**Background**

A university team enters a student Mars rover contest, held in a rocky desert. It needs a remotely driven rover with a manipulator arm. The rover carries objects across rough ground and works switches and plugs on an upright equipment panel. The team builds one machine a year. Cost matters in a middling way: the budget is modest, but performance is worth paying for.

**Goals**

- Lift 10 kg, also from the ground, and reach 1.1 m from the arm's base. Full payload at full reach is wanted.
- Grip objects up to 80 mm wide.
- Shift sideways along the panel without turning the body.
- Drive at 0.8 m/s on level ground and climb a 25 degree slope.
- Keep every wheel on the ground with one of them on a 200 mm rock. Pass a 150 mm rock under the body.
- Run for 3 hours.
- Let the electronics be taken out in the field with the arm in place.

**Constraints**

- Mass with arm: 46.2 kg.
- Footprint over the wheels, driving straight: at most 1.2 m by 1.2 m.
- Supply: the 18 V power-tool packs that the team already owns.
- Main radio antenna at least 1.8 m above the ground.
- A red stop button within a bystander's reach, and a red, blue and green signal lamp.
- When power is cut, the rover must not roll away and the arm must not drop.
- Sand, dust, strong sun, air up to 40 °C.
- The maker has a university workshop with lathes, mills, sheet metal and welding equipment, laser cutting and plastic printers. Outside firms offer casting, moulding, grinding, gear cutting, heat treatment, coating and circuit boards, and catalogue parts come by post.

---

**What the desert and the panel ask for**

A first mass sum gives about 53 kg, so I size the drives for that and not for the 46.2 kg wanted.

- Slope: 53 kg × 9.81 × sin 25° × 0.155 m / 4 wheels = 8.5 N m a wheel.
- Shoulder, arm straight and level: 10 kg × 9.81 × 1.29 m = 127 N m. I estimate another 63 N m from the arm's own weight, together 190 N m.
- Elbow: 10 kg × 9.81 × 0.80 m = 78 N m, and about 108 N m with its own weight.
- Wrist: 31 N m from the load, about 35 N m in all.

**Decisions**

1. **Four wheels, each steered and driven.** Skid steering cannot shift the rover along the panel. Six wheels would climb better, but two more legs and wheels weigh 2 × (1.9 + 1.3) = 6.4 kg, and mass is already short. Each wheel steers 100° either way from straight ahead, so all four can stand across the body.

2. **Two rockers joined by a bar under the floor.** A bevel differential would sit on the axle, in the middle of the hull, where the electronics go. The 178 mm levers, links and bar lie outside the hull. At 20° of rocker swing a lever moves its link by 61 mm, and the bar turns 8.3° onto its rubber stops. One wheel on a 200 mm rock tilts its rocker by 15°. The hull takes half, so the joint uses about 8°.

3. **Wheelbase 760 mm, track 840 mm.** With the wheels straight, the motor covers point inward. Their screw heads end 179 mm from the steering axis. When a rocker at its stop lifts one beside the hull, whose side is 230 mm from the middle, 11 mm remains. A narrower track would use that up.

4. **One drive cartridge for all eight wheel and steering drives.** A 42 mm planetary gearmotor turns a keyed spindle in two 6004 bearings behind a lip seal.
   - Wheel: 0.17 N m × 91 × 0.72 = 11 N m against 8.5. The brake holds 0.4 × 91 = 36 N m.
   - Steering: 0.135 × 156 × 0.72 = 15 N m. With an even share of the weight at the tyre's outer edge, scrubbing on the spot takes 130 N × 0.8 × 0.082 m = 8.5 N m. Twice that load stays under the 22 N m peak.

5. **Printed wheels.** Each tyre is two PETG halves, dovetailed and glued to a printed rim, with a rubber rib to run on. Our printers run hard plastics and cannot hold a whole 310 mm tyre. The price is a hard ride, since only the rib gives.

6. **Five arm axes: base, shoulder, elbow, wrist pitch and roll.** I leave out a sixth, since the base turns the tool sideways and the rover itself can shift along the panel. The reducers follow the loads:

| Joint | Needs | Reducer | Rated |
|---|---|---|---|
| Base, on a 10° side slope | 190 × sin 10° = 33 N m | worm 34:1 | 45 N m |
| Shoulder | 190 N m | belt 3:1, cycloidal 29:1 | 235 N m |
| Elbow | 108 N m | strain wave 100:1 | 135 N m |
| Wrist pitch | 35 N m | worm 34:1 | 45 N m |

   The worm set is far too weak for the shoulder, and so is the elbow's strain wave unit, which bears 140 N m. We therefore make a cycloidal reducer: 30 pins of 5 mm on a 100 mm circle, two hardened discs and six 12 mm output pins.

7. **A 15 mm belt at 170 N a span.** At the shoulder's 300 N m peak the small pulley carries 300 / (3 × 0.96 × 29 × 0.8) = 4.5 N m. On a 15.9 mm radius that is a pull of 282 N, so the slack span keeps 170 − 141 = 29 N.

8. **Arm and rockers from 40 × 2 mm aluminium tube.** The bending modulus is 2,160 mm³. Where the upper arm leaves its hub, about 176 N m gives 81 MPa. The hub's bolt holes cut the tube's top and bottom, which makes it about 100 MPa, well under the 240 MPa yield of 6061-T6. Dowels and fitted bolts carry torque at the plugged ends, so those joints come apart.

9. **Two deck beams under the arm.** They stand 124 mm apart, so 190 N m puts 1.5 kN on one of them. Its trussed 10 × 40 mm section then carries about 50 MPa in the chords and 80 MPa at the tapped M6 holes, a third of the yield. The hull is 1.5 mm sheet, riveted to lattice side panels.

10. **A gripper on one right and left hand screw.** The jaws open to 100 mm and press with 220 N. A load that hangs on friction wants twice its weight in grip, 2 × 98 / (2 × 0.5) = 196 N a jaw. A 20:1 gearbox on the jaw motor would give only 105 N, so it has 47:1, whose extra stage costs about a tenth: 105 × 47 / 20 × 0.9 = 220 N. The price is speed, 3 mm/s a jaw. The driver's current limit ends the grip at 260 N. At the tip that bends the root of a printed finger with 260 × 0.137 = 36 N m, about 5 MPa, while ASA yields at about 40 MPa. The screw locks itself. With the tool level and the jaws one above the other, a full 10 kg rests on the lower finger and does not hang on friction.

11. **A load chart.** With a free differential the hull's load must stay inside a diamond whose corners lie midway between the wheels. At full reach 10 kg would lift a wheel. The computer allows 10 kg to 0.9 m, 6 kg to 1.1 m and 4 kg at 1.29 m, on level ground. I estimate this at 80 % of what lifts a wheel. On a slope that reserve shrinks, so the computer must also cut the loads by the hull's tilt; by how much has to be worked out.

**Power and leads that cross moving joints**

Four packs hold 4 × 18 V × 5 Ah = 360 Wh. Each has its own fuse and ideal diode. The stop button opens a contactor that feeds all the motors, and the brakes close, while computer and radio stay alive. Wheels that roll downhill can feed the motor rail, so a second contact tells the computer to stop the drives. On that rail the brakes could stay open too, so they have their own supply through main switch and stop button, which no motor can feed. It takes one core in each harness.

Each corner has its own controller, so only one harness runs to it from the hull, in a free loop that takes up the rocker's swing. Loops also cross base, shoulder, elbow and wrist. The arm unplugs at two sockets in the nose.

**Making one machine a year**

No mould or die pays at this volume.

- **Plates:** laser cut. Bearing seats and dowel holes that must agree are then made in one set-up.
- **Hull sheets:** laser cut and folded.
- **Housings, yokes, rocker and arm hubs:** milled from block or bar.
- **Spindles, axle, flanges, studs:** turned.
- **Covers, gripper, mast clamps:** printed in ASA, which stands the sun. Each has a flat face for the printer's bed, and many take tapping screws.
- **Cycloidal discs:** milled soft, hardened, then ground on faces and bores.
- **Jaw gears:** hobbed.
- **Bought:** motors, worm sets, strain wave reducer, bearings, seals, belt, pulleys, rod ends, packs, computer, radio, cameras, lamps.

**Putting it together, and getting back in**

1. Fit floor beam and posts to the hull, rivet on the side panels, then add the differential bar, docks, switches, deck beams and axle.
2. Fit the mast and close the deck. Slide the tray in through the hatch, then the packs.
3. Build cartridges and corners on the bench, join them to the rockers, and press each rocker onto the axle. Fit its circlip and link its lever to the bar.
4. Build the arm from the base outward. Set the belt's tension before its cover goes on.
5. Plug in the arm and zero the encoders.

For service, six screws free the hatch lid. With the packs out, the leads unplugged and four floor screws undone, the tray comes out past the arm.

**Check against the brief**

| Target | Verdict |
|---|---|
| One a year, middling cost | no moulds or dies needed; not costed: the parts list must be priced before release |
| Lift 10 kg | met to 0.9 m on level ground |
| Full payload at full reach | missed: 6 kg at 1.1 m, 4 kg at 1.29 m. A brake must lock the differential bar while the arm lifts, so that the rover stands on the full rectangle of its wheels. Its torque has to be worked out, and a new load chart, above all for straight ahead, where the rectangle reaches no farther than the diamond. The model that follows still lacks this brake and the tilt limit on the loads, and both must be in it before release |
| Reach 1.1 m | met: 1.29 m to the load |
| Lift from the ground | reach met: upper arm 15° up, forearm 60° down and tool upright touch it 0.72 m from the base. There 10 kg hangs on friction, 2 × 220 N × 0.5 = 220 N against 98 N: to be tested, with dust on the pads |
| Grip 80 mm | met: 100 mm |
| Shift sideways | met: it takes 90° of steering, and the wheels have 100° |
| 0.8 m/s | met: 60 rpm × π × 0.31 m = 0.97 m/s |
| 25° slope | met on peak torque only: with 10 kg on board a wheel needs 10.1 N m, and rolling resistance above 4 % of the weight takes that past the rated 11. How long the motors bear it, up to their 22 N m peak, has to be worked out; grip to be tested |
| Wheel on a 200 mm rock | met: 8° of 20° |
| 150 mm rock under the body | met: 204 mm under the bar's cap; the motor covers by the wheels clear only 109 mm |
| 3 hours | not shown: it allows 120 W on average. On the move, wheel brakes and contactor coil take about 40 W, computer, radio and mast camera up to 50 W, which leaves 30 W for the motors. The share of driving must be worked out; if it is too small, the brakes need a lower holding current, or the rover more packs |
| Electronics out with arm in place | met: the tray is 250 × 356 mm, the hatch 330 × 364 mm |
| 46.2 kg | missed: hull 16.2, differential 1.0, rockers 8.0, legs 7.6, wheels 5.2, arm 15.1, together 53.1 kg, and the bar's brake comes on top. I see no cheap way to shed 6.9 kg and more: will the team take the excess, or a lighter arm that lifts less? |
| 1.2 × 1.2 m over the wheels | met: 1.07 × 1.02 m; the mast's leads loop out about 0.12 m behind the rear wheels |
| 18 V packs | met with four docks, which must be bought for the packs' make |
| Antenna at 1.8 m | met: the radio starts at 2.0 m |
| Stop button, lamp | met: button on the rear wall, 0.41 m above the ground, where a bystander has to stoop, lamp beside the mast |
| Safe without power | met at rest for wheels, base, shoulder, elbow and wrist pitch, which have brakes (at the shoulder 0.4 × 26 × 3 × 29 = 905 N m against 190); to be tested: roll, which relies on its worm gear, and a rover that rolls downhill as the main switch opens. Its wheels cannot keep the brakes open, but how it comes to a stand has to be seen |
| Sand, sun, 40 °C | to be tested: exposed ball bearings and the roll axis's roller bearing are sealed, but the rod ends are not, and the hull is open for air, so dust reaches the tray. The rod ends, too close to levers and bar for boots, have a dry PTFE liner, whose wear in sand is to be tested. The main board gets a coat of lacquer, with its plugs masked. The gripper's screw and guide rods lie open and still need wipers. Heat is not shown: how warm tray, motors and packs get in the sun, and how far the PETG wheels creep, must be worked out |

One more limit is left to software: with the gripper rolled past 135°, the wrist must stay under 85° up, or the gear cover meets the wrist's driver box.

design.py (build123d, millimetres) builds the pieces and their assembly, and ends with product, the parts list, where each made piece names the folder of its shop programs. Its other words: bodies: what moves as one, the first standing still; joins: how the copies of a body hold; joints: a tree, each at 0 in the pose drawn; stops: copies that meet at the end of a range; loops: pins that close a linkage; couples: gears, screws, belts and cables; rolls: how it runs on the floor; cables: drawn only; order: each copy with the way it comes from, and how far; show: about six seconds of the product at work; along: threaded on before the wire is fixed; carries: the load of its use; yearly: how many are made in a year; spec: the ratings, loads, sizes and flows of such a product; drives: what moves each axis; tools: tool points with their payload. Part 1 of 6:

FILE: design.py
"""Four-wheel steered Mars rover with a five-axis arm. The front is -x; the wheels stand turned across the body."""

import math
from collections import defaultdict
from contextlib import contextmanager
from functools import cache

from build123d import *


# Vehicle
WHEELBASE = 760
TRACK = 840
ROCKER_Z = 430
ROCKER_SWING = 20
TUBE_D, TUBE_WALL = 40, 2  # rockers and arm
SOCKET_D = TUBE_D + 0.3  # glued; it takes drawn tube of 40 +-0.15, whose ends are left bare
PLUG_BORE, PLUG_BOLT_HOLE = TUBE_D - 2 * TUBE_WALL + 0.2, 5.1  # a tube is bored for its plug, and the two are drilled together

# N7 seats of the bearings 6901, 6001 and 6902, NA4903, F6805, F6906 and F6810
SMALL_SEAT, INPUT_SEAT, CAM_SEAT, THIN_SEAT, PIVOT_SEAT, MAIN_SEAT = 23.99, 27.99, 29.99, 36.99, 46.99, 64.99
K5, M5 = 0.008, 0.012  # on the journals of the bearings; the tighter one on the worms
DOWEL_D, DOWEL_TIGHT, DOWEL_FREE = 6, 5.98, 6.02  # each dowel is pressed into one piece, and slides into the other
END_DOWEL_D, END_DOWEL_TIGHT, END_DOWEL_FREE = 4, 3.98, 4.02
END_DOWEL_IN, REAMER_ROOM = 8, 0.5  # in wrist shaft and roll block; a flat-drilled hole goes on under its dowel

# Wheel
TYRE_D, TYRE_W, TYRE_SKIN, CROWN_T = 310, 134, 1.8, 3.5
TREAD_W, TREAD_SEAT, TREAD_PROUD = 8, 294, 2  # the rubber rib round the middle of a tyre
TREAD_BAND_W = 7  # inside the crown, which keeps its thickness under the rib's groove
AXLE_Z = TYRE_D / 2
CROWN, RIB_H, CHEVRONS = 8, 4, 30
CHEVRON = [(0, 0), (12, 2), (28, 7.5), (45, 13), (58, 15.5), (66, 16)]  # from the centre line, degrees back
RIM_D, RIM_WALL, RIM_RIBS = 258, 1.8, 6
RING_PCD, WEB_PCD, WEB_T, FACE_T = 249, 228, 3, 1.2
WHEEL_OUT = 15  # the tyre's middle lies outside the steering axis

# Drive cartridge of wheels and steering; z runs from the spindle's flange to the motor
BOX, BOX_FROM, BOX_TO = 50, 9, 54
SEAT_D, SEAL_D = 42, 37  # H7 for bearing 6004, and for its lip seal
SEAT_A, SEAT_B, CLIP_Z, MOTOR_FACE, SPIGOT_D = 16, 38, 50, 62, SEAT_D - 0.05
FLANGE_D, FLANGE_T, FLANGE_PCD = 54, 8, 42
ADAPTER_PCD, MOTOR_PCD, ADAPTER_RECESS, MOTOR_PILOT, MOTOR_HEADS = 52, 35, 38, 28.1, 7.6  # face of a 42 mm planetary gearbox
MOTOR_D, SHAFT_D, KEY_W, KEY_TOP, KEY_TO = 42, 12, 4, 7.5, 7.8  # key DIN 6885 4 x 4
WHEEL_MOTOR, STEERING_MOTOR, ARM_MOTOR = (70, 33, 14), (70, 27, 0), (56, 33, 14)  # lengths of gearbox, flat brushless motor and brake
ARM_MOTOR_L = sum(ARM_MOTOR)
FLANGE_DOWELS = [(0, -FLANGE_PCD / 2), (0, FLANGE_PCD / 2)]
CORNER = ADAPTER_PCD / 2 * math.sqrt(0.5)
HOUSING_SCREWS = [(x, z) for x in (-CORNER, CORNER) for z in (16, 34)]
READ_R = 37.5

# Leg; x runs from the steering axis toward the wheel motor
LEG_T, LEG_TOP, STEER_Z, WHEEL_FLANGE = 3, 376, 399, -6
LEG = [(-53, LEG_TOP, 2), (-53, 350, 2), (89, 350, 55), (89, 218, 45), (2, 200, 4), (2, 112, 4), (86, 112, 2), (86, 195, 6), (127, 232, 60), (127, LEG_TOP, 75)]
YOKE_SCREWS, YOKE_FOOT, YOKE_RIB, YOKE_TOP, YOKE_WALL, YOKE_SLOPE = [(-43, 357), (-43, 369), (30, 363)], 352, 10, 6, 2.5, 9
LEG_WEB_AT, LEG_WEB_SLANT, LEG_WEB_SPAN, LEG_WEB_T, LEG_WEB_LIGHT = (101, 325), -84, 68, 8, 25
COVER_D, COVER_FROM, COVER_TO, CAP_T = 92, 86, 177, 2.1
CAP_SCREWS = [(-40, 12), (40, -12)]
COVER_SCREWS = [(79, -29), (79, 29)]
CAN_D, CAN_TOP, CAN_EAR = 72, 565, 39.5
PAD_X, PAD_Y, PAD_FROM, BOX_OUT, BOX_SCREWS = 44, 43, 22, 15, (18, 44)
CASE_L, CASE_H, CASE_D = 130, 62, 42  # wheel controller box
CASE_Z, CASE_PORT, PORT_SEAL_T = BOX_FROM + CASE_H / 2, 26, 1
CASE_SCREWS = [(-59.5, -25.5), (59.5, 25.5)]
WHEEL_BOARD = (108, 54)
WHEEL_BOARD_HOLES = [(x, y) for x in (-50, 50) for y in (-23, 23)]
BOARD_T, BOARD_Z = 1.6, 8
CONTROLLER_PLUGS = {"power": (0, 21), "CAN": (40, 23), "wheel": (-25, 0), "steering": (25, 0), "wheel brake": (-27, -23), "wheel sensors": (-14, -23), "read head": (0, -23),
                    "steering sensors": (14, -23)}

# Rocker and differential
PLUG_COLLAR, PLUG_SPIGOT, PLUG_BOLTS, PLUG_PCD, PLUG_DOWELS = 28, 36, (10, 26), 20, 32
HUB_L, HUB_T, HUB_FLOOR, HUB_BOLTS, PIVOT_FLANGE = 144, 46, 27, (41, 63), 2
LEVER_L, LEVER_T, LEVER_SCREWS = 178, 10, [(-11, -41), (11, -41)]
LEVER_DOWELS = [(0, -41), (0, -70)]
BAR_X, BAR_T, BAR_MID, BAR_END, BAR_SWING = 125, 15, 22, 10, 8.3
BAR_Z = ROCKER_Z - LEVER_L
BALL_W, WASHER_T = 12, 1.6  # rod end ISO 12240-4 M8
BALL_SPACER_T = 1.6
BAR_HALF = TRACK / 2 - BALL_W / 2 - BALL_SPACER_T
BUMPER_Y, BUMPER_D, BUMPER_BORE, BUMPER_L, STOP_POST_D, STOP_POST_L = 198, 34, 22, 22, 32, 50
ROD_FROM = 24

# Hull
SHEET, BEND_R, FLANGE_W, RIVET_IN = 1.5, 1.5, 22, 13
HULL_HALF = 230
FLOOR_Z, TOP_Z, TAIL_X = 294, 454, 468
DECK_Z = TOP_Z + SHEET
SIDE = [(-298, 360), (-150, FLOOR_Z), (400, FLOOR_Z), (TAIL_X, 372), (TAIL_X, TOP_Z), (-202, TOP_Z)]
SIDE_FIXINGS = [(35, 125), (40, 195, 355, 510), (52,), (22, 60), (30, 220, 400, 572), (30, 105)]  # along each edge of the side
TOP_FLANGES = [(7, 438), (520, 620)]
SEAM_X = -110
CELL, CELL_AT = 43, (90, 338)  # hexagons of the lattice
CELLS = [(-4, 0, 90), (-3, 0, 30), (-2, 0, 150), (0, 0, 30), (1, 0, 150), (3, 0, 30), (-4, -1, 150), (-3, -1, 90), (-2, -1, 30), (-1, -1, 150), (0, -1, 90), (1, -1, 30),
         (-2, 1, 30), (1, 1, 30), (3, 1, 90), (4, -1, 150), (5, 0, 90), (1, 2, 150), (3, 2, 30), (4, 2, 150), (6, 1, 30), (7, 0, 150)]  # column, row, slant of the bar
NOSE_LATTICE = [(-272, 362), (-150, 308), (-124, 308), (-124, 402), (-232, 402)]
BEAM_W, BEAM_H, FLOOR_BEAM_T, FLOOR_GAP = 10, 40, 10, 4
BEAM_SCREWS = (TOP_Z - 32, TOP_Z - 9)
AXLE_D, AXLE_BORE, AXLE_HOLE, AXLE_BLOCK_T, AXLE_BLOCK_TOP = 32, 25, 32.05, 12, 22
AXLE_BLOCK_SCREWS = [(x, z) for x in (-21, 21) for z in (-28, 12)]
FLOOR_BEAM_SCREWS = (-4, 38, 80)  # behind the differential's post
FLOOR_BEAM_Z = FLOOR_Z + FLOOR_GAP
HATCH_X, HATCH_L, HATCH_W, LID_T = 252, 330, 364, 1
TAIL_SCREWS = [(TAIL_X - 12, y) for y in (-141, -47, 47, 141)]
LID_SCREWS = [(HATCH_X + x, y) for x in (-150, 0, 150) for y in (-193, 193)]
HANDLE_AT, HANDLE_SPAN = (146, -60), 100
SIDE_PORT = (45, 396)
NOSE_PORTS = [(70, 65), (20, 65)]  # y, and down the slope: the sockets of the arm's trunk and of its base
TAIL_PORTS = [(-185, 400), (185, 400)]  # y, z
STERN_PORTS = [(y, 52) for y in (-90, 0, 90)]  # y, and up the slope
STOP_AT, SWITCH_AT = (130, 412), (-120, 412)
PORT_D = 22

# Inside the hull
TRAY_Z = FLOOR_Z + 15
TRAY_FEET = [(x, y) for x in (-139, 88) for y in (-168, 168)]
DOCK_X, DOCK_YS, DOCK_SPAN = 335, (-135, -45, 45, 135), 60
UNITS = {"Computer": (-68, -115, 45), "Network switch": (-78, 140, 30), "Navigation unit": (45, 145, 16), "Contactor": (50, -135, 20), "Brake chopper": (58, 101, 22)}  # x, y, half the span of its screws
CONVERTERS = [(58, -50, 25), (58, 45, 25)]
MAIN_BOARD, MAIN_BOARD_AT = (148, 140), (-56, 22)
MAIN_BOARD_HOLES = [(x, y) for x in (-69, -15, 69) for y in (-65, 65)]
PACK_PLUGS = [(63, y) for y in (-36, -14, 8, 30)]
DRIVE_PLUGS = [(-56, y) for y in range(-50, 51, 20)]
SUPPLY_PLUGS, STOP_PLUG, COIL_PLUG, CAN_PLUG = [(57, 50), (57, 61)], (44, -63), (57, -63), (-69, 40)
SWITCH_PLUG, CHOPPER_PLUG, CONTACTOR_POSTS = (21, 62), (-55, 62), [(-18, -3), (0, -3)]

# Mast; heights count from its foot bracket
MAST_D, MAST_X, MAST_Z, MAST_RAKE, MAST_FROM, MAST_TO = 25, 502, 400, 2, -45, 1775
POLE_D, POLE_AT, POLE_FROM, TOWER_Z, TIER = 22, (491, -46), 365, 676, 43
MAST_WALL, POLE_L, MAST_BOLTS = 1.5, TOWER_Z + 25 - POLE_FROM, (390, 438)
CAMERA_Z, WHIP_Z, RADIO_Z, RADIO_SPAN, GNSS_Z = 490, 1265, 1630, 100, MAST_TO - 10
TAPES, TIES = (348, 708, 1038, 1358), {620: 55, 940: 140, 1480: 145}  # height of a tie, and the bearing of its cables
MAST_LEAD_D, BACKING_T = 12, 4

# Arm; each link's x runs along it, y to the left of the rover
BASE_X, BASE_T, SHOULDER_Z, TABLE_Z = -102, 4, 648, 540
UPPER_L, ELBOW_AHEAD, FORE_L, TOOL_L = 490, 25, 485, 345
UPPER_UP, FORE_UP, TOOL_UP = 76, -18, 10  # degrees above level
POSTS = [(x, y) for x in (-62, 62) for y in (-85, 85)]
PLATE_T, TABLE_D, POST_SPIGOT, ACCESS_D, ACCESS_ANGLE = 6, 240, 10, 12, 75
RING_D, RING_OUT_PCD, RING_IN_PCD = 120, 105, 65  # crossed roller bearing RU85
BASE_DRIVERS = [(10, 100), (-86, 122)]
DRIVER_SPAN, DRIVER_H, DRIVER_GRIP = 46, 14, 16.5
ENCODER_SPAN, ELBOW_ENCODER_SPAN = 38, 44
ENCODER_EAR_T, ENCODER_SPACER_L = 2.5, 5

# Catalogue worm set of base and wrist
MODULE, WHEEL_TEETH, WORM_PD, WHEEL_W, WHEEL_D = 2, 34, 26, 16, 74
WORM_AT = (MODULE * WHEEL_TEETH + WORM_PD) / 2
WORM_HALF, WORM_MID, WORM_TIP, WHEEL_ROOM, WORM_PLAY, SHIM_T = 29, 8.5, 1.5, 76, 0.1, 0.5
LEAD = math.pi * MODULE
LEAD_ANGLE = math.degrees(math.atan(MODULE / WORM_PD))
WORM_SCREWS = [(-26, WORM_AT + CORNER), (26, WORM_AT + CORNER), (36, WORM_AT - CORNER)]
WORM_DOWELS, WORM_DOWEL_IN = [(-14, WORM_AT + CORNER), (38, WORM_AT + CORNER)], 7
CHEEK_T, SHAFT_HALF, END_PCD, WHEEL_BORE = 5, 33, 17, 28
GUARD_R, GUARD_SCREW = 38, (-42.5, 16)

# Shoulder; z runs to the right of the rover
STAND_R, NEAR_Z, MID_Z, PEAR_Z, MOTOR_PLATE_Z = 71, -36, 25, 74, 99
FOOT_T, FOOT_SCREWS, FOOT_DOWELS, TABLE_SCREWS = 12, (-64, 0, 64), (-48, 48), (-52, 52)
RIM_SCREW_R, RIM_SCREW_ANGLES = 66.5, range(-30, 211, 30)
PINS, PIN_R, PIN_D, THROW = 30, 50, 5, 1.25  # cycloidal reducer 29:1
DISC_T, DISC_ZS, DISC_LIGHT, OUT_PCD, ROLLER_D, ROLLER_L = 10, (48, 61), 10, 64, 16, 14
CAM_D, CAM_W, CAM_ZS, THRUST_T = 17 + K5, 13, (46, 60), 2.9
PIN_L, RING_RECESS, RING_BORE, RING_WALL_D, RING_CAGE_TO = 40, 100.4, 88, 112, 41
HUB_PCD, HUB_DOWEL_PCD, CASE_PCD, HUB_PILOT, STUB_HOLE, OUT_PIN_D = 36, 38, 118, 20, 12, 12
FLANGE_FROM, FLANGE_TO, PIN_FREE, OUT_PIN_TIGHT = 33, 45, 5.02, 11.97
ROLLER_HOLE = ROLLER_D + 2 * THROW + 0.05
PEAR_R, PEAR_TIP_R, PEAR_L, PEAR_ANGLE = 68, 33, 106, 197
BIG_TEETH, SMALL_TEETH, BELT_PITCH = 60, 20, 5  # belt 425-5MGT-15; it is 3.4 longer than the way round its pulleys
BELT_W, BELT_BACK, IDLER_D, IDLER_W, IDLER_AT, IDLER_SLOT = 15, 1.7, 26, 8, (68, 30), (-3, 8)  # the idler is two bearings 6000 side by side
BIG_RIM_W, BIG_RIM_BORE, BIG_WEB_T, BIG_HUB_D, BIG_HUB_W = 17, 82, 5, 30, 13  # the hub clears the bearing that stands out of the pear plate
SMALL_PULLEY_W, PULLEY_FLANGE_T = 18, 1
BELT_MID = (PEAR_Z + PLATE_T + MOTOR_PLATE_Z) / 2  # belt, pulleys and idler lie midway between the two plates
PULLEY_Z, IDLER_Z = BELT_MID - BIG_HUB_W / 2, BELT_MID - IDLER_W
MOTOR_SEAT, MOTOR_SEAT_FLOOR, MOTOR_SHAFT_HOLE = MOTOR_PILOT + 0.1, 1.8, 20  # in the motor plate, for the gearbox's pilot and its keyed shaft
COVER_WALL, BELT_COVER_SCREWS = 1.8, [(-30, 0), (30, 0)]
PEAR_SPACERS = [(-51, -29.5), (-51, 29.5), (PEAR_L - 4, -27), (PEAR_L - 4, 27)]
ARM_HUB_T, ARM_HUB_FLOOR, ARM_HUB_BOLTS = 48, 26, (40, 58)

# Elbow and forearm
ELBOW_FRONT, ELBOW_BACK, ELBOW_TOP = -9, 58, 45
ELBOW_FOOT_X, ELBOW_FOOT_SCREWS, ELBOW_FOOT_DOWELS, ELBOW_SPACERS = -168, (8, 40), (-2, 51), [(-35, 49), (35, 49)]
WAVE_D, WAVE_PILOT, WAVE_PCD, WAVE_OUT_PCD, WAVE_OUT_PILOT = 107, 86, 96, 42, 20  # strain wave reducer, size 25
WAVE_BACK_PILOT, WAVE_BACK_PCD, WAVE_PLATE_T = 67, 75, 8
WAVE_Z = BOX / 2 + WAVE_PLATE_T  # where its flange lies, toward the right of the rover
WAVE_OUT_Z, WAVE_BACK, WAVE_MOTOR_Z = WAVE_Z - 26, WAVE_Z + 10, WAVE_Z + 35
WAVE_LOCK_Z, WAVE_NECK_D, WAVE_PORT_D = WAVE_BACK + 12, 49, 5  # the wave generator's set screw, and the hole for its key in the adapter's neck
CHEEK_FROM, CHEEK_TO, CHEEK_BORE = -WAVE_OUT_Z, 5, 15
ELBOW_DRIVER, ELBOW_SLEEVE_SCREW = (-100, 24), (-146, 2)
ROOT_FROM, ROOT_FLOOR, ROOT_TO, ROOT_BOLTS, ROOT_T = 48, 56, 112, (76, 100), 46
STALK_SCREWS, STALK_CAMERA = [(88, -17), (88, 17)], (76, 181)
SOCKET_FROM, SOCKET_FLOOR, SOCKET_TO, SOCKET_BOLTS = -172, -118, -112, (-160, -130)
SOCKET_DOWELS = [(-165, -18.5), (-119, -18.5)]
GREASE_PORT, GREASE_COVER_T = (-28, 24), 2.4
GREASE_SCREWS = [(GREASE_PORT[0], GREASE_PORT[1] + z) for z in (-8, 8)]
BRACKET_SCREWS, WRIST_BOX_X, WRIST_BOX_Z = [(-158, 16), (-122, 16)], -140, 82
UPPER_TIE, FORE_TIE, FORE_TIE_TURN, TIE_REACH = 200, -287, 154, 27

# Wrist and gripper
LINK_T, ROLL_X, ROLL_T, ROLL_SCREWS, ROLL_DOWELS, ROLL_RELIEF = 4, 116, 10, (-5.5, 5.5), (-15, 15), 47
ROLL_KEY = (2, 5)  # DIN 6885 2 x 2: width, and reach from the axis
ROLL_MOTOR_SCREWS = [(x, y) for x in (-14, 14) for y in (-15, 15)]
ROLL_OUT_PCD, ROLL_IN_PCD, TOOL_PCD = 57, 28, 60  # crossed roller bearing RU42
FRAME_X, FRAME_TO, FRAME_W, FRAME_IN, FRAME_OUT = 153, 200, 72, 109, 117
SCREW_X, ROD_Y, JAW_MOTOR_X, END_T = 180, 18, 140, 3
END_SCREWS = [(x, y) for x in (163, 193) for y in (-31, 31)]
JAW_OPEN, JAW_MOST, PAD_T, CARRIAGE_H, JAW_LEAD = 26, 50, 8, 45, 2
BUSH_L, SCREW_HALF = 12, FRAME_OUT - 5.15  # the lead screw's shoulders leave it 0.3 of end float
PINION_TEETH, GEAR_TEETH, GEAR_W, GEAR_PLAY = 30, 50, 6, 0.08
TOWER_X, TOWER_SCREWS, TOWER_EYE = 176.5, [(-17, 32), (17, 32), (0, 113)], 160
PROBE_SCREWS, PROBE_X, TOWER_T = [(159.5, 0), (193.5, 0)], 246, 10
TOOL_DRIVER_Z, CAMERA_LINK_L, CAMERA_LINK_DOWN = 78, 60, 28

CLEAR = {3: 3.4, 4: 4.5, 5: 5.5, 6: 6.6, 8: 9, 10: 11}
PILOT = 2.3  # for tapping screws 2.9 in printed pieces
SUNK_HEAD = {3: 6.72, 4: 8.96}  # ISO 10642

# Turned outlines: diameter, z and chamfer
SPINDLE = [(SHAFT_D, -3, 0.3), (24, -3, 0.5), (24, 0), (FLANGE_D, 0, 0.5), (FLANGE_D, FLANGE_T, 0.5), (26, FLANGE_T), (26, SEAT_A, 0.5), (20 + K5, SEAT_A), (20 + K5, CLIP_Z),
           (19, CLIP_Z), (19, CLIP_Z + 1.3), (20 + K5, CLIP_Z + 1.3), (20 + K5, BOX_TO, 0.5), (SHAFT_D, BOX_TO, 0.3)]  # groove DIN 471
BEARING_SPACER = [(37, 0, 0.3), (41.9, 0, 0.3), (41.9, 10, 0.3), (37, 10, 0.3)]
ELBOW_SPACER = [(0, 0), (10, 0, 0.5), (10, BOX, 0.5), (0, BOX)]
TUBE_PLUG = [(0, 0), (44, 0, 0.5), (44, PLUG_COLLAR, 0.5), (PLUG_BORE - 0.05, PLUG_COLLAR), (PLUG_BORE - 0.05, PLUG_COLLAR + PLUG_SPIGOT, 1), (29.5, PLUG_COLLAR + PLUG_SPIGOT, 0.3), (29.5, 8), (0, 8)]
AXLE_SEAT, AXLE_CLIP = TRACK / 2 - HUB_T / 2 - PIVOT_FLANGE, TRACK / 2 + HUB_T / 2 + PIVOT_FLANGE
AXLE_END = [(AXLE_D, AXLE_SEAT, 0.3), (30 + K5, AXLE_SEAT), (30 + K5, AXLE_CLIP), (28.6, AXLE_CLIP), (28.6, AXLE_CLIP + 1.6), (30 + K5, AXLE_CLIP + 1.6),
            (30 + K5, AXLE_CLIP + 4.5, 0.5), (AXLE_BORE, AXLE_CLIP + 4.5, 0.5)]  # groove DIN 471
AXLE = [(c[0], -c[1], *c[2:]) for c in AXLE_END[::-1]] + AXLE_END
LINK_ROD = [(0, 0), (16, 0, 1), (16, BAR_X - 2 * ROD_FROM, 1), (0, BAR_X - 2 * ROD_FROM)]
ROD_END_SPACER = [(8.1, 0), (13, 0), (13, BALL_SPACER_T, 1.2), (8.1, BALL_SPACER_T)]
STOP_POST = [(0, 0), (BUMPER_BORE, 0, 1), (BUMPER_BORE, BUMPER_L), (STOP_POST_D, BUMPER_L, 0.5), (STOP_POST_D, STOP_POST_L, 0.5), (0, STOP_POST_L)]
BAR_POST = [(0, -BAR_T / 2), (15 + K5, -BAR_T / 2, 0.3), (15 + K5, BAR_T / 2), (18, BAR_T / 2), (18, 10), (36, 10, 1), (36, FLOOR_Z - SHEET - BAR_Z, 0.5), (0, FLOOR_Z - SHEET - BAR_Z)]
BAR_CAP = [(22, -40), (30, -40, 1), (30, -2, 1), (18, -2), (18, 0), (6.6, 0), (6.6, -10), (22, -10)]
BASE_POST = [(6.6, 0.3 - BASE_T), (POST_SPIGOT + 0.03, 0.3 - BASE_T, 0.3), (POST_SPIGOT + 0.03, 0), (14, 0), (14, BOX, 0.5), (6.6, BOX)]
WORM = [(SHAFT_D, -41, 0.3), (20 + M5, -41, 0.5), (20 + M5, -WORM_HALF), (25, -WORM_HALF), (30, 2.5 - WORM_HALF), (30, WORM_HALF - 2.5), (25, WORM_HALF), (20 + M5, WORM_HALF), (20 + M5, 41, 0.5), (SHAFT_D, 41, 0.3)]
JOINT_SHAFT = [(0, -SHAFT_HALF), (25 + K5, -SHAFT_HALF, 0.5), (25 + K5, -23.5), (27.96, -23.5), (27.96, -23), (FLANGE_D, -23, 0.5), (FLANGE_D, -8, 0.5), (27.96, -8), (27.96, 23.5, 0.3),
               (25 + K5, 23.5), (25 + K5, SHAFT_HALF, 0.5), (0, SHAFT_HALF)]
TABLE_HUB = [(0, -16), (27.96, -16, 0.5), (27.96, 8), (54.96, 8, 0.5), (54.96, 46), (78, 46, 0.5), (78, 55.5, 0.5), (44, 55.5, 0.5), (44, 28), (22, 28), (22, -8), (0, -8)]
THRUST_RING = [(34, 0), (47.6, 0), (47.6, THRUST_T), (34, THRUST_T)]
IDLER_STUD = [(0, IDLER_Z), (10 + K5, IDLER_Z, 0.3), (10 + K5, IDLER_Z + 2 * IDLER_W), (14, IDLER_Z + 2 * IDLER_W), (14, MOTOR_PLATE_Z, 0.3), (0, MOTOR_PLATE_Z)]
ELBOW_STUB = [(0, -34), (12 + K5, -34, 0.3), (12 + K5, -BOX / 2), (14.5, -BOX / 2), (14.5, -CHEEK_TO), (CHEEK_BORE + 0.03, 1 - CHEEK_TO), (CHEEK_BORE + 0.03, WAVE_OUT_Z),
              (WAVE_OUT_PILOT - 0.02, WAVE_OUT_Z), (WAVE_OUT_PILOT - 0.02, WAVE_OUT_Z + 3, 0.5), (0, WAVE_OUT_Z + 3)]
ELBOW_ADAPTER = [(WAVE_BACK_PILOT + 0.03, WAVE_BACK, 0.5), (84, WAVE_BACK, 0.5), (84, WAVE_BACK + 7, 0.5), (WAVE_NECK_D, WAVE_BACK + 7), (WAVE_NECK_D, WAVE_MOTOR_Z, 0.5), (MOTOR_PILOT, WAVE_MOTOR_Z, 0.3),
                 (MOTOR_PILOT, WAVE_MOTOR_Z - 3), (43, WAVE_MOTOR_Z - 3), (43, WAVE_BACK + 3.5), (WAVE_BACK_PILOT + 0.03, WAVE_BACK + 3.5)]
OUTPUT_FLANGE = [(14, 21), (19.96, 21, 0.5), (19.96, 24), (50 + K5, 24, 0.5), (50 + K5, 32.5), (54, 32.5), (54, FLANGE_FROM), (84, FLANGE_FROM, 0.5), (84, FLANGE_TO, 0.5),
                 (INPUT_SEAT, FLANGE_TO, 0.3), (INPUT_SEAT, FLANGE_TO - 8), (24, FLANGE_TO - 8), (24, FLANGE_TO - 10), (14, FLANGE_TO - 10)]
ECCENTRIC = [(0, FLANGE_TO - 9), (12 + K5, FLANGE_TO - 9, 0.5), (12 + K5, FLANGE_TO), (14, FLANGE_TO), (14, CAM_ZS[0]), (20, CAM_ZS[0]), (20, CAM_ZS[1] + CAM_W), (14, CAM_ZS[1] + CAM_W),
             (14, PEAR_Z), (12 + K5, PEAR_Z), (12 + K5, PULLEY_Z + BIG_HUB_W, 0.5), (0, PULLEY_Z + BIG_HUB_W)]
STUB = [(0, NEAR_Z), (12 + K5, NEAR_Z, 0.3), (12 + K5, NEAR_Z + PLATE_T), (15, NEAR_Z + PLATE_T), (15, -ARM_HUB_T / 2), (12.03, -ARM_HUB_T / 2), (12.03, -10, 0.5), (0, -10)]
PEAR_SPACER = [(4.5, 0), (10, 0, 0.3), (10, MOTOR_PLATE_Z - PEAR_Z - PLATE_T, 0.3), (4.5, MOTOR_PLATE_Z - PEAR_Z - PLATE_T)]
ROLL_HUB = [(8, 127, 0.3), (19.96, 127, 0.5), (19.96, 138), (38, 138, 0.5), (38, 143), (84, 143, 1), (84, FRAME_X, 1), (36, FRAME_X), (36, 155, 0.5), (8, 155, 0.3)]
JAW_PINION = [(4, 0), (PINION_TEETH + 2, 0), (PINION_TEETH + 2, GEAR_W), (16, GEAR_W), (16, 14, 0.5), (4, 14)]
JAW_GEAR = [(6, 0), (GEAR_TEETH + 2, 0), (GEAR_TEETH + 2, GEAR_W), (21, GEAR_W), (21, 14, 0.5), (6, 14)]


# ---------------------------------------------------------------- sketches and features

CUT = Mode.SUBTRACT
ALONG_X = Plane.YZ  # sketch in y and z
ALONG_Y = Plane.XZ  # sketch in x and z; it rises toward -y


def polar(r, angle):
    return r * math.cos(math.radians(angle)), r * math.sin(math.radians(angle))


def circle_of(count, pcd, start=0):
    return [polar(pcd / 2, start + 360 * k / count) for k in range(count)]


def pair(span, at=(0, 0)):
    return [(at[0] - span / 2, at[1]), (at[0] + span / 2, at[1])]


def outline(corners):
    """A face through corners (x, y), each rounded if it has a radius as its third number."""
    if sum(a[0] * b[1] - b[0] * a[1] for a, b in zip(corners, corners[1:] + corners[:1])) < 0:
        corners = corners[::-1]
    points, turns, edges = [Vector(c[0], c[1]) for c in corners], [], []
    for k, (corner, p) in enumerate(zip(corners, points)):
        a, b = (points[k - 1] - p).normalized(), (points[(k + 1) % len(points)] - p).normalized()
        r, half = corner[2] if len(corner) > 2 else 0, math.radians(a.get_angle(b)) / 2
        turns.append((p + a * (r / math.tan(half)), p + (a + b).normalized() * (r / math.sin(half) - r), p + b * (r / math.tan(half))) if r else (p,))
    for turn, after in zip(turns, turns[1:] + turns[:1]):
        if len(turn) == 3:
            edges.append(Edge.make_three_point_arc(*turn))
        if (after[0] - turn[-1]).length > 1e-6:
            edges.append(Edge.make_line(turn[-1], after[0]))
    return Face(Wire(edges))


def rect(x0, y0, x1, y1, r=0):
    return outline([(x0, y0, r), (x1, y0, r), (x1, y1, r), (x0, y1, r)])


def centred(w, h, r=0, at=(0, 0)):
    return rect(at[0] - w / 2, at[1] - h / 2, at[0] + w / 2, at[1] + h / 2, r)


def disc(d, at=(0, 0)):
    return Face(Wire.make_circle(d / 2, Plane((at[0], at[1], 0))))


def discs(d, points):
    return [disc(d, p) for p in points]


def pear(r1, r2, length):
    """Two circles, the second at x = length, and their tangents."""
    angle = math.degrees(math.acos((r1 - r2) / length))
    (ax, ay), (bx, by) = polar(r1, angle), polar(r2, angle)
    return Face(Wire([Edge.make_three_point_arc((ax, ay), (-r1, 0), (ax, -ay)), Edge.make_line((ax, -ay), (length + bx, -by)),
                      Edge.make_three_point_arc((length + bx, -by), (length + r2, 0), (length + bx, by)), Edge.make_line((length + bx, by), (ax, ay))]))


def belt_outline(wheels):
    """A face inside a belt that runs anticlockwise round wheels (x, y, radius); a negative radius bears on its back."""
    spans, edges = [], []
    for (ax, ay, ar), (bx, by, br) in zip(wheels, wheels[1:] + wheels[:1]):
        angle = math.degrees(math.atan2(by - ay, bx - ax) - math.acos((ar - br) / math.hypot(bx - ax, by - ay)))
        spans.append((Vector(ax, ay) + Vector(polar(ar, angle)), Vector(bx, by) + Vector(polar(br, angle))))
    for (a, b), (c, _) in zip(spans, spans[1:] + spans[:1]):
        edges += [Edge.make_line(a, b), Edge.make_tangent_arc(b, b - a, c)]
    return Face(Wire(edges))


def blended(faces, r):
    """The union of faces, with the cutter's radius in its inside corners."""
    whole = faces[0].fuse(*faces[1:]).clean().faces()[0]
    inside = [v for v in whole.vertices() if sum(whole.is_inside(Vector(v) + Vector(*p)) for p in circle_of(24, 0.6, 3)) > 13]
    return whole.fillet_2d(r, inside)


def keyed_bore(d, w, to):
    return disc(d).fuse(rect(0, -w / 2, to, w / 2)).clean().faces()[0]


def pad(faces, z0, z1, plane=Plane.XY, mode=Mode.ADD):
    """Extrudes a sketch from z0 to z1 above its plane."""
    faces = faces if isinstance(faces, list) else [faces]
    level = plane.offset(min(z0, z1))
    extrude([level * f for f in faces], amount=abs(z1 - z0), dir=plane.z_dir, mode=mode)


def pocket(faces, z0, z1, plane=Plane.XY):
    pad(faces, z0, z1, plane, CUT)


def holes(d, points, z0, z1, plane=Plane.XY):
    pocket(discs(d, points), z0, z1, plane)


def dowel_holes(d, points, z0, z1, plane=Plane.XY):
    """Blind from z0 to z1, where the drill's point follows."""
    holes(d, points, z0, z1, plane)
    for at in points:
        add(Solid.make_cone(d / 2 - 0.1, 0, 0.3 * (d - 0.2), Plane(plane.from_local_coords((*at, z1)), z_dir=plane.z_dir * math.copysign(1, z1 - z0))), mode=CUT)


def chamfered(profile):
    """A turned outline as points (radius, z)."""
    points, out = [Vector(c[0] / 2, c[1]) for c in profile], []
    for k, (corner, p) in enumerate(zip(profile, points)):
        ends = [p + (q - p).normalized() * corner[2] for q in (points[k - 1], points[(k + 1) % len(points)])] if len(corner) > 2 else [p]
        out += [(round(q.X, 4), round(q.Y, 4)) for q in ends]
    return out


def turned(profile, mode=Mode.ADD):
    revolve(Plane.XZ * outline(chamfered(profile)), Axis.Z, mode=mode)


def lead_in(d, z, way, plane=Plane.XY):
    """A chamfer of 0.5 at the mouth of a bore that runs in the given way along the plane's normal."""
    add(Solid.make_cone(d / 2 + 0.5, d / 2 - 0.5, 1, Plane(plane.offset(z).origin, z_dir=plane.z_dir * way)), mode=CUT)


def countersinks(d, points, z, way):
    """For the heads of sunk screws that enter at the height z, and run in the given way along it."""
    for at in points:
        add(Solid.make_cone(SUNK_HEAD[d] / 2, 0, SUNK_HEAD[d] / 2, Plane((*at, z), z_dir=(0, 0, way))), mode=CUT)


def clipped(points, fence, margin=0):
    """What lies of a convex polygon inside a convex, anticlockwise fence, by the margin."""
    for (ax, ay), (bx, by) in zip(fence, fence[1:] + fence[:1]):
        depth = [((bx - ax) * (y - ay) - (by - ay) * (x - ax)) / math.hypot(bx - ax, by - ay) - margin for x, y in points]
        kept = []
        for k, (p, d) in enumerate(zip(points, depth)):
            q, e = points[k - 1], depth[k - 1]
            if d * e < -1e-9:
                kept.append((q[0] + (p[0] - q[0]) * e / (e - d), q[1] + (p[1] - q[1]) * e / (e - d)))
            if d > -1e-9:
                kept.append(p)
        points = kept
    return points


def windows(cells, web, fence=None, r=1):
    """The cut-outs that leave webs between convex cells; crumbs are left out."""
    out = []
    for cell in cells:
        if sum(a[0] * b[1] - b[0] * a[1] for a, b in zip(cell, cell[1:] + cell[:1])) < 0:
            cell = cell[::-1]
        cut = clipped(cell, cell, web / 2)
        cut = clipped(cut, fence) if fence else cut
        cut = [p for k, p in enumerate(cut) if math.dist(p, cut[k - 1]) > 4.2 * r]
        if len(cut) > 2 and outline(cut).area > 28 * r * r:
            out.append(outline([(*p, r) for p in cut]))
    return out


def truss(lower, upper):
    """Triangles between two rows of points."""
    zigzag = [p for two in zip(lower, upper) for p in two] + lower[len(upper):]
    return [zigzag[k:k + 3] for k in range(len(zigzag) - 2)]


def gear_face(module, teeth, backlash, tip=None):
    """Involute teeth of 20 degrees, the first on +x."""
    pitch = module * teeth / 2
    base, root, tip = pitch * math.cos(math.radians(20)), pitch - 1.25 * module, tip or pitch + module
    involute = lambda r: math.tan(math.acos(min(base / r, 1))) - math.acos(min(base / r, 1))
    half = lambda r: math.degrees((math.pi * module / 2 - backlash) / (2 * pitch) + involute(pitch) - involute(r))
    edges = []
    for k in range(teeth):
        at = 360 * k / teeth
        rising, falling = ([polar(r, at + side * half(r)) for r in (root, pitch, tip)[::-side]] for side in (-1, 1))
        edges += [Edge.make_three_point_arc(*rising), Edge.make_line(rising[-1], falling[0]), Edge.make_three_point_arc(*falling),
                  Edge.make_line(falling[-1], polar(root, at + 360 / teeth - half(root)))]
    return Face(Wire(edges))


def along_side(edge, distance, out=0):
    """A point on an edge of the hull's side, and the edge's outward normal, in x and z."""
    a, b = Vector(SIDE[edge]), Vector(SIDE[(edge + 1) % len(SIDE)])
    way = (b - a).normalized()
    normal = Vector(way.Y, -way.X)
    return a + way * distance + normal * out, normal


def edge_length(edge):
    return math.dist(SIDE[edge], SIDE[(edge + 1) % len(SIDE)])


def fixing_plane(edge, distance, y=0):
    """On the outer face of a side panel's flange, z outward."""
    p, normal = along_side(edge, distance)
    return Plane((p.X, y, p.Y), x_dir=(0, 1, 0), z_dir=(normal.X, 0, normal.Y))


def skin(edges):
    """The section of a sheet folded round consecutive edges of the hull's side."""
    def line(out):
        points = [tuple(along_side(edges[0], 3, out)[0])[:2]]
        for edge in edges[1:]:
            (p, n), (_, m) = along_side(edge, 0), along_side(edge - 1, 0)
            points.append((*tuple(p + (n + m) * (out / (1 + n.dot(m))))[:2], BEND_R + out))
        return points + [tuple(along_side(edges[-1], edge_length(edges[-1]) - 0.5, out)[0])[:2]]
    return outline(line(0) + line(SHEET)[::-1])


# ---------------------------------------------------------------- wheel

def crown_r(z):
    return TYRE_D / 2 - TREAD_PROUD - RIB_H - CROWN * (2 * z / TYRE_W) ** 2


def crown_face(inner, out):
    half = TYRE_W / 2
    arc = [(crown_r(z) + out, z) for z in (-half, 0, half)]
    return Plane.XZ * Face(Wire([Edge.make_three_point_arc(*arc), *Wire.make_polygon([arc[2], (inner, half), (inner, -half), arc[0]], close=False).edges()]))


def dovetail(angle, play=0):
    return Rot(0, 0, angle) * outline([(RIM_D / 2 - 1, -3.5 - play), (RIM_D / 2 + 3.5 + play, -6 - play, 0.8), (RIM_D / 2 + 3.5 + play, 6 + play, 0.8), (RIM_D / 2 - 1, 3.5 + play)])


TYRE_SEAM = 45  # the half ring lies across the printer's bed


@cache
def make_tyre_half():
    """An airless tyre: a crown on cell walls. The printer takes no TPU and is too small for a whole tyre, so it is two halves of PETG,
    with a crown that bears a stone under 250 N at half its strength, and a rubber rib to run on"""
    half, step, bore, flare = TYRE_W / 2, 360 / CHEVRONS, RIM_D / 2 + 0.2, (TYRE_D - TREAD_SEAT) / 2
    turn, tip, floor = Rot(0, 0, TYRE_SEAM), crown_r(0) + RIB_H, TREAD_SEAT - 2 * CROWN_T
    keys = [TYRE_SEAM + 30 + 60 * k for k in range(RIM_RIBS // 2)]
    sections = []
    for z, back in [(-z, back) for z, back in CHEVRON[:0:-1]] + CHEVRON:
        r = crown_r(z)
        sections.append(Wire.make_polygon([(*polar(r + h, back + w), z) for h, w in ((-1.2, -2), (RIB_H - 0.3, -0.55), (RIB_H - 0.3, 0.55), (-1.2, 2))]))
    chevron = Solid.make_loft(sections)
    with BuildPart() as room:
        revolve(turn * crown_face(bore + TYRE_SKIN, -CROWN_T), Axis.Z, 180)
        turned([(floor, -TREAD_BAND_W / 2), (TREAD_SEAT, -TREAD_BAND_W / 2 - CROWN_T), (TREAD_SEAT, TREAD_BAND_W / 2 + CROWN_T), (floor, TREAD_BAND_W / 2)], CUT)  # a band backs the groove
        pocket([Rot(0, 0, TYRE_SEAM + step * k) * centred(TYRE_D + 20, TYRE_SKIN if k else 2 * TYRE_SKIN + 0.3) for k in range(CHEVRONS // 2)], -half, half)
        pocket([Rot(0, 0, a) * rect(RIM_D / 2 - 1, -8.2, RIM_D / 2 + 5.6, 8.2, 1.5) for a in keys], -half, half)
    with BuildPart() as part:
        revolve(crown_face(bore, 0), Axis.Z)
        add([Rot(0, 0, TYRE_SEAM + step * k + 3) * chevron for k in range(-2, CHEVRONS // 2)])
        for side in (0, 180):  # a lug at each seam
            extrude(turn * Rot(0, 0, side) * crown_face(bore + 1, RIB_H - 0.1), amount=3.8, dir=Vector(polar(1, TYRE_SEAM + 90)))
        pocket(turn * rect(-TYRE_D, -TYRE_D, TYRE_D, 0.1), -half - 1, half + 1)
        turned([(TREAD_SEAT, -TREAD_W / 2), (TYRE_D, -TREAD_W / 2 - flare), (TYRE_D, TREAD_W / 2 + flare), (TREAD_SEAT, TREAD_W / 2)], CUT)
        pocket([turn * outline([(side * (tip - 2), 0), (side * (tip + 1), 0), (side * (tip + 1), 3)]) for side in (-1, 1)], -half, half)  # the tread is eased at the seams
        add(room.part, mode=CUT)
        pocket([dovetail(a, 0.25) for a in keys], -half, half)
        pocket([Rot(0, 0, a) * rect(RIM_D / 2 - 1, -4.9, RIM_D / 2 + 1.5, 4.9) for a in keys], -half, half)
    return part.part


@cache
def make_tread_ring():
    """The tyre's middle rib, of pale gum rubber: it grips on rock, and gives 2 mm under 350 N before the chevrons bear"""
    with BuildPart() as part:
        pad(disc(TYRE_D), 0, TREAD_W)
        holes(TREAD_SEAT + 0.1, [(0, 0)], 0, TREAD_W)
    return part.part


WEB_Z = TYRE_W / 2 + WHEEL_OUT + WHEEL_FLANGE - WEB_T  # from the rim's outer end


@cache
def make_rim():
    """A drum with dovetails for the tyre; its ribs carry the web and the bead rings."""
    angles = [30 + 60 * k for k in range(RIM_RIBS)]
    with BuildPart() as part:
        turned([(RIM_D - 2 * RIM_WALL, 0), (RIM_D, 0), (RIM_D, TYRE_W), (RIM_D - 2 * RIM_WALL, TYRE_W)])
        pad([dovetail(a) for a in angles], 0, TYRE_W)
        pad(discs(8, circle_of(3, RING_PCD, 30)), 0, TYRE_W)
        pad([Rot(0, 0, a) * rect(WEB_PCD / 2, -1.5, RIM_D / 2 - 1, 1.5) for a in angles], 0, WEB_Z)
        pad(discs(9, circle_of(RIM_RIBS, WEB_PCD, 30)), 0, WEB_Z)
        holes(PILOT, circle_of(RIM_RIBS, WEB_PCD, 30), WEB_Z - 14, WEB_Z)
        holes(PILOT, circle_of(3, RING_PCD, 30), 0, 13)
        holes(PILOT, circle_of(3, RING_PCD, 30), TYRE_W - 13, TYRE_W)
    return part.part


@cache
def make_wheel_web():
    """Six spokes that taper toward the rim"""
    spoke = [(WEB_PCD / 2 + 5.5, -5, 4), (WEB_PCD / 2 + 5.5, 5, 4), (*polar(34, 30), 10)]
    with BuildPart() as part:
        pad(outline([(*tuple(Vector(x, y).rotate(Axis.Z, a))[:2], r) for a in range(30, 390, 60) for x, y, r in spoke]), 0, WEB_T)
        holes(24.2, [(0, 0)], 0, WEB_T)
        holes(CLEAR[5], circle_of(4, FLANGE_PCD, 45), 0, WEB_T)
        holes(CLEAR[3], circle_of(RIM_RIBS, WEB_PCD, 30), 0, WEB_T)
    return part.part


@cache
def make_wheel_face():
    with BuildPart() as part:
        pad(disc(RIM_D), 0, FACE_T)
        holes(CLEAR[3], circle_of(3, RING_PCD, 30), 0, FACE_T)
    return part.part


@cache
def make_bead_ring():
    """Keeps the tyre on its dovetails."""
    with BuildPart() as part:
        turned([(252, 0), (264, 0), (264, 3), (252, 3)])
        pad(discs(9, circle_of(3, RING_PCD, 30)), 0, 3)
        holes(CLEAR[3], circle_of(3, RING_PCD, 30), 0, 3)
    return part.part


# ---------------------------------------------------------------- drive cartridge

@cache
def make_spindle():
    with BuildPart() as part:
        turned(SPINDLE)
        pocket(rect(0, -KEY_W / 2, KEY_TO, KEY_W / 2), -3, BOX_TO)
        holes(5, circle_of(4, FLANGE_PCD, 45), 0, FLANGE_T)
        holes(END_DOWEL_FREE, FLANGE_DOWELS, 0, FLANGE_T)
    return part.part


@cache
def make_bearing_spacer():
    with BuildPart() as part:
        turned(BEARING_SPACER)
    return part.part


@cache
def make_motor_adapter():
    """Carries the gearmotor; its spigot clamps the bearings' outer rings"""
    with BuildPart() as part:
        pad(centred(BOX, BOX, 7), BOX_TO, MOTOR_FACE)
        pad(disc(SPIGOT_D), CLIP_Z, BOX_TO)
        holes(ADAPTER_RECESS, [(0, 0)], CLIP_Z, MOTOR_FACE - 3)
        holes(MOTOR_HEADS, circle_of(4, MOTOR_PCD), CLIP_Z, MOTOR_FACE - 3)
        holes(MOTOR_PILOT, [(0, 0)], CLIP_Z, MOTOR_FACE)
        holes(CLEAR[4], circle_of(4, MOTOR_PCD) + circle_of(4, ADAPTER_PCD, 45), CLIP_Z, MOTOR_FACE)
    return part.part


def cartridge_bore():
    """The seats of seal and bearings, and the adapter's threads."""
    holes(SEAT_D, [(0, 0)], SEAT_A, BOX_TO)
    holes(SEAL_D, [(0, 0)], BOX_FROM, SEAT_A)
    lead_in(SEAT_D, BOX_TO, -1)
    lead_in(SEAL_D, BOX_FROM, 1)
    holes(4, circle_of(4, ADAPTER_PCD, 45), BOX_TO - 11, BOX_TO)


@cache
def make_wheel_housing():
    with BuildPart() as part:
        pad(centred(BOX, BOX), BOX_FROM, BOX_TO)
        cartridge_bore()
        for side in (-1, 1):
            holes(4, HOUSING_SCREWS, side * BOX / 2, side * (BOX / 2 - 9.5), ALONG_Y)
    return part.part


PLUG_Z = ROCKER_Z - STEER_Z
READ_ANGLE = 145

WALL_LIGHT, FLANGE_LIGHT, WHEEL_LIGHT = 10, 24, 10  # lightening holes
FLANGE_POCKETS = [(28, 27), (28, -27), (-29, -27)]


@cache
def make_steering_block():
    """Houses the steering cartridge, and has pads for the rocker tube and for the controller box on either side."""
    pads = [disc(70), rect(0, -22, PAD_X, 22), centred(16, 2 * PAD_Y, 0, (-BOX_OUT, 0)), rect(-45, -5.5, 0, 5.5, 5)]
    with BuildPart() as part:
        pad(rect(-45, -PAD_Y, PAD_X, PAD_Y, 20), BOX_FROM, PAD_FROM)
        pad(blended(pads, 5.5), PAD_FROM, BOX_TO)
        cartridge_bore()
        holes(3, pair(2 * CAN_EAR), BOX_TO - 9, BOX_TO)
        holes(3, [polar(READ_R, READ_ANGLE)], BOX_FROM, BOX_FROM + 9)
        holes(5, [(y, PLUG_Z + z) for y, z in circle_of(4, PLUG_PCD, 45)], PAD_X - 15.5, PAD_X, ALONG_X)
        dowel_holes(DOWEL_TIGHT, pair(PLUG_DOWELS, (0, PLUG_Z)), PAD_X, PAD_X - 8, ALONG_X)
        dowel_holes(WALL_LIGHT, [polar(28, a + turn) for a in (90, 180, 270) for turn in (-13, 13)], BOX_TO, BOX_FROM + 6)
        holes(FLANGE_LIGHT, FLANGE_POCKETS, BOX_FROM, PAD_FROM - 3)
        for side in (-1, 1):
            holes(4, [(-BOX_OUT, z) for z in BOX_SCREWS], side * PAD_Y, side * (PAD_Y - 11), ALONG_Y)
    return part.part


@cache
def make_steering_can():
    top, step = CAN_TOP - STEER_Z, 86
    with BuildPart() as part:
        turned([(66, BOX_TO), (70, BOX_TO), (70, step - 1), (CAN_D, step), (CAN_D, top - 11), (CAN_D - 1.2, top - 10), (CAN_D, top - 9), (CAN_D, top, 0.6), (0, top),
                (0, top - 2.1), (CAN_D - 4.4, top - 2.1), (CAN_D - 4.4, step), (66, step - 1)])
        for side in (-1, 1):
            pad(outline([(side * 33.5, -5.5), (side * 44, -5.5, 4), (side * 44, 5.5, 4), (side * 33.5, 5.5)]), BOX_TO, BOX_TO + 14)
        holes(CLEAR[3], pair(2 * CAN_EAR), BOX_TO, BOX_TO + 14)
        pocket(centred(22, 14, 3, (0, top - 20)), 0, CAN_D, ALONG_Y)  # for the motor's leads
    return part.part


# ---------------------------------------------------------------- leg

LEG_WEB_SCREWS = [LEG_WEB_AT, tuple(a + b for a, b in zip(LEG_WEB_AT, polar(LEG_WEB_SPAN, LEG_WEB_SLANT)))]
AXLE_SCREWS = [(WHEEL_FLANGE + z, AXLE_Z + x) for x, z in HOUSING_SCREWS]


@cache
def make_leg_plate():
    with BuildPart() as part:
        pad(outline(LEG), 0, LEG_T)
        holes(CLEAR[5], YOKE_SCREWS + LEG_WEB_SCREWS, 0, LEG_T)
        holes(CLEAR[4], AXLE_SCREWS, 0, LEG_T)
        holes(CLEAR[3], [(x, AXLE_Z + z) for x, z in COVER_SCREWS], 0, LEG_T)
    return part.part


@cache
def make_leg_web():
    """Makes one beam of the two leg plates; x runs down the leg from its upper screw"""
    with BuildPart() as part:
        pad(rect(-12, -BOX / 2, LEG_WEB_SPAN + 22, BOX / 2), -LEG_WEB_T / 2, LEG_WEB_T / 2)
        holes(LEG_WEB_LIGHT, pair(30, (LEG_WEB_SPAN / 2, 0)), -LEG_WEB_T / 2, LEG_WEB_T / 2)
        for side in (-1, 1):
            holes(5, [(0, 0), (LEG_WEB_SPAN, 0)], side * BOX / 2, side * (BOX / 2 - 11.5), ALONG_Y)
    return part.part


YOKE_L, YOKE_W, YOKE_CORNER, YOKE_PILOT = 110, 66, 12, 24.05
YOKE_RIBS = (YOKE_SCREWS[0][0] - YOKE_RIB / 2, YOKE_SCREWS[-1][0] + YOKE_RIB / 2)
YOKE_POCKETS = [((YOKE_RIBS[0] + YOKE_RIB, -BOX / 2 - 12, YOKE_RIBS[1] - YOKE_RIB, BOX / 2 + 12), LEG_TOP),  # corners, and the height of the floor
                ((YOKE_RIBS[0] + YOKE_RIB, YOKE_WALL - YOKE_W / 2, YOKE_RIBS[1] - YOKE_RIB, YOKE_W / 2 - YOKE_WALL), STEER_Z - YOKE_TOP),
                ((YOKE_RIBS[1], -22, YOKE_L / 2 - YOKE_WALL, 22), STEER_Z - YOKE_SLOPE)]
YOKE_FILLET, YOKE_LIGHT = 6.5, 18


def yoke_plan():
    x, y = YOKE_L / 2, YOKE_W / 2
    half = [(x, YOKE_CORNER - y), (x, y - YOKE_CORNER), (x - YOKE_CORNER, y), (YOKE_CORNER - x, y)]
    return outline(half + [(-u, -v) for u, v in half])


@cache
def make_yoke():
    """Is dowelled under the steering spindle; it sits on the leg plates, and they are screwed to its two ribs."""
    x, y, bolts = YOKE_L / 2, YOKE_W / 2, circle_of(4, FLANGE_PCD, 45)
    with BuildPart() as part:
        pad(outline([(-x, LEG_TOP), (x, LEG_TOP), (x, STEER_Z - YOKE_SLOPE), (x - YOKE_SLOPE, STEER_Z), (YOKE_SLOPE - x, STEER_Z), (-x, STEER_Z - YOKE_SLOPE)]), -y, y, ALONG_Y)
        pad(yoke_plan(), LEG_TOP, STEER_Z, mode=Mode.INTERSECT)
        pad(rect(YOKE_RIBS[0], -BOX / 2, YOKE_RIBS[1], BOX / 2), YOKE_FOOT, LEG_TOP)
        for corners, floor in YOKE_POCKETS:
            pocket(rect(*corners, YOKE_FILLET), YOKE_FOOT, floor)
        holes(YOKE_LIGHT, [(0, (YOKE_FOOT + LEG_TOP) / 2)], *YOKE_RIBS, ALONG_X)
        holes(YOKE_PILOT, [(0, 0)], LEG_TOP, STEER_Z)
        lead_in(YOKE_PILOT, STEER_Z, -1)
        holes(CLEAR[5], bolts, LEG_TOP, STEER_Z)
        holes(END_DOWEL_TIGHT, FLANGE_DOWELS, LEG_TOP, STEER_Z)
        for side in (-1, 1):
            holes(5, YOKE_SCREWS, side * BOX / 2, side * (BOX / 2 - 11.5), ALONG_Y)
    return part.part


@cache
def make_motor_cover():
    """z runs along the axle, and x down; two lugs reach between the leg plates."""
    seam, top = COVER_TO - 50, COVER_TO - CAP_T
    with BuildPart() as part:
        turned([(44, COVER_FROM), (COVER_D, COVER_FROM), (COVER_D, seam - 0.6), (COVER_D - 1.2, seam), (COVER_D, seam + 0.6), (COVER_D, top), (COVER_D - 4.2, top),
                (COVER_D - 4.2, COVER_FROM + 2.4), (44, COVER_FROM + 2.4)])
        pad([centred(9, BOX - 0.2, 1, (z, 0)) for _, z in COVER_SCREWS], COVER_FROM - 11.5, COVER_FROM)
        pad(discs(7, CAP_SCREWS), top - 12, top)
        holes(PILOT, CAP_SCREWS, top - 12, top)
        for side in (-1, 1):
            holes(PILOT, [(z, x) for x, z in COVER_SCREWS], side * BOX / 2, side * (BOX / 2 - 12), ALONG_Y)
        holes(10, [(0, COVER_TO - 16)], -COVER_D, 0, ALONG_X)
    return part.part


@cache
def make_motor_cap():
    with BuildPart() as part:
        turned([(0, 0), (COVER_D, 0), (COVER_D, CAP_T, 0.6), (0, CAP_T)])
        holes(CLEAR[3], CAP_SCREWS, 0, CAP_T)
    return part.part
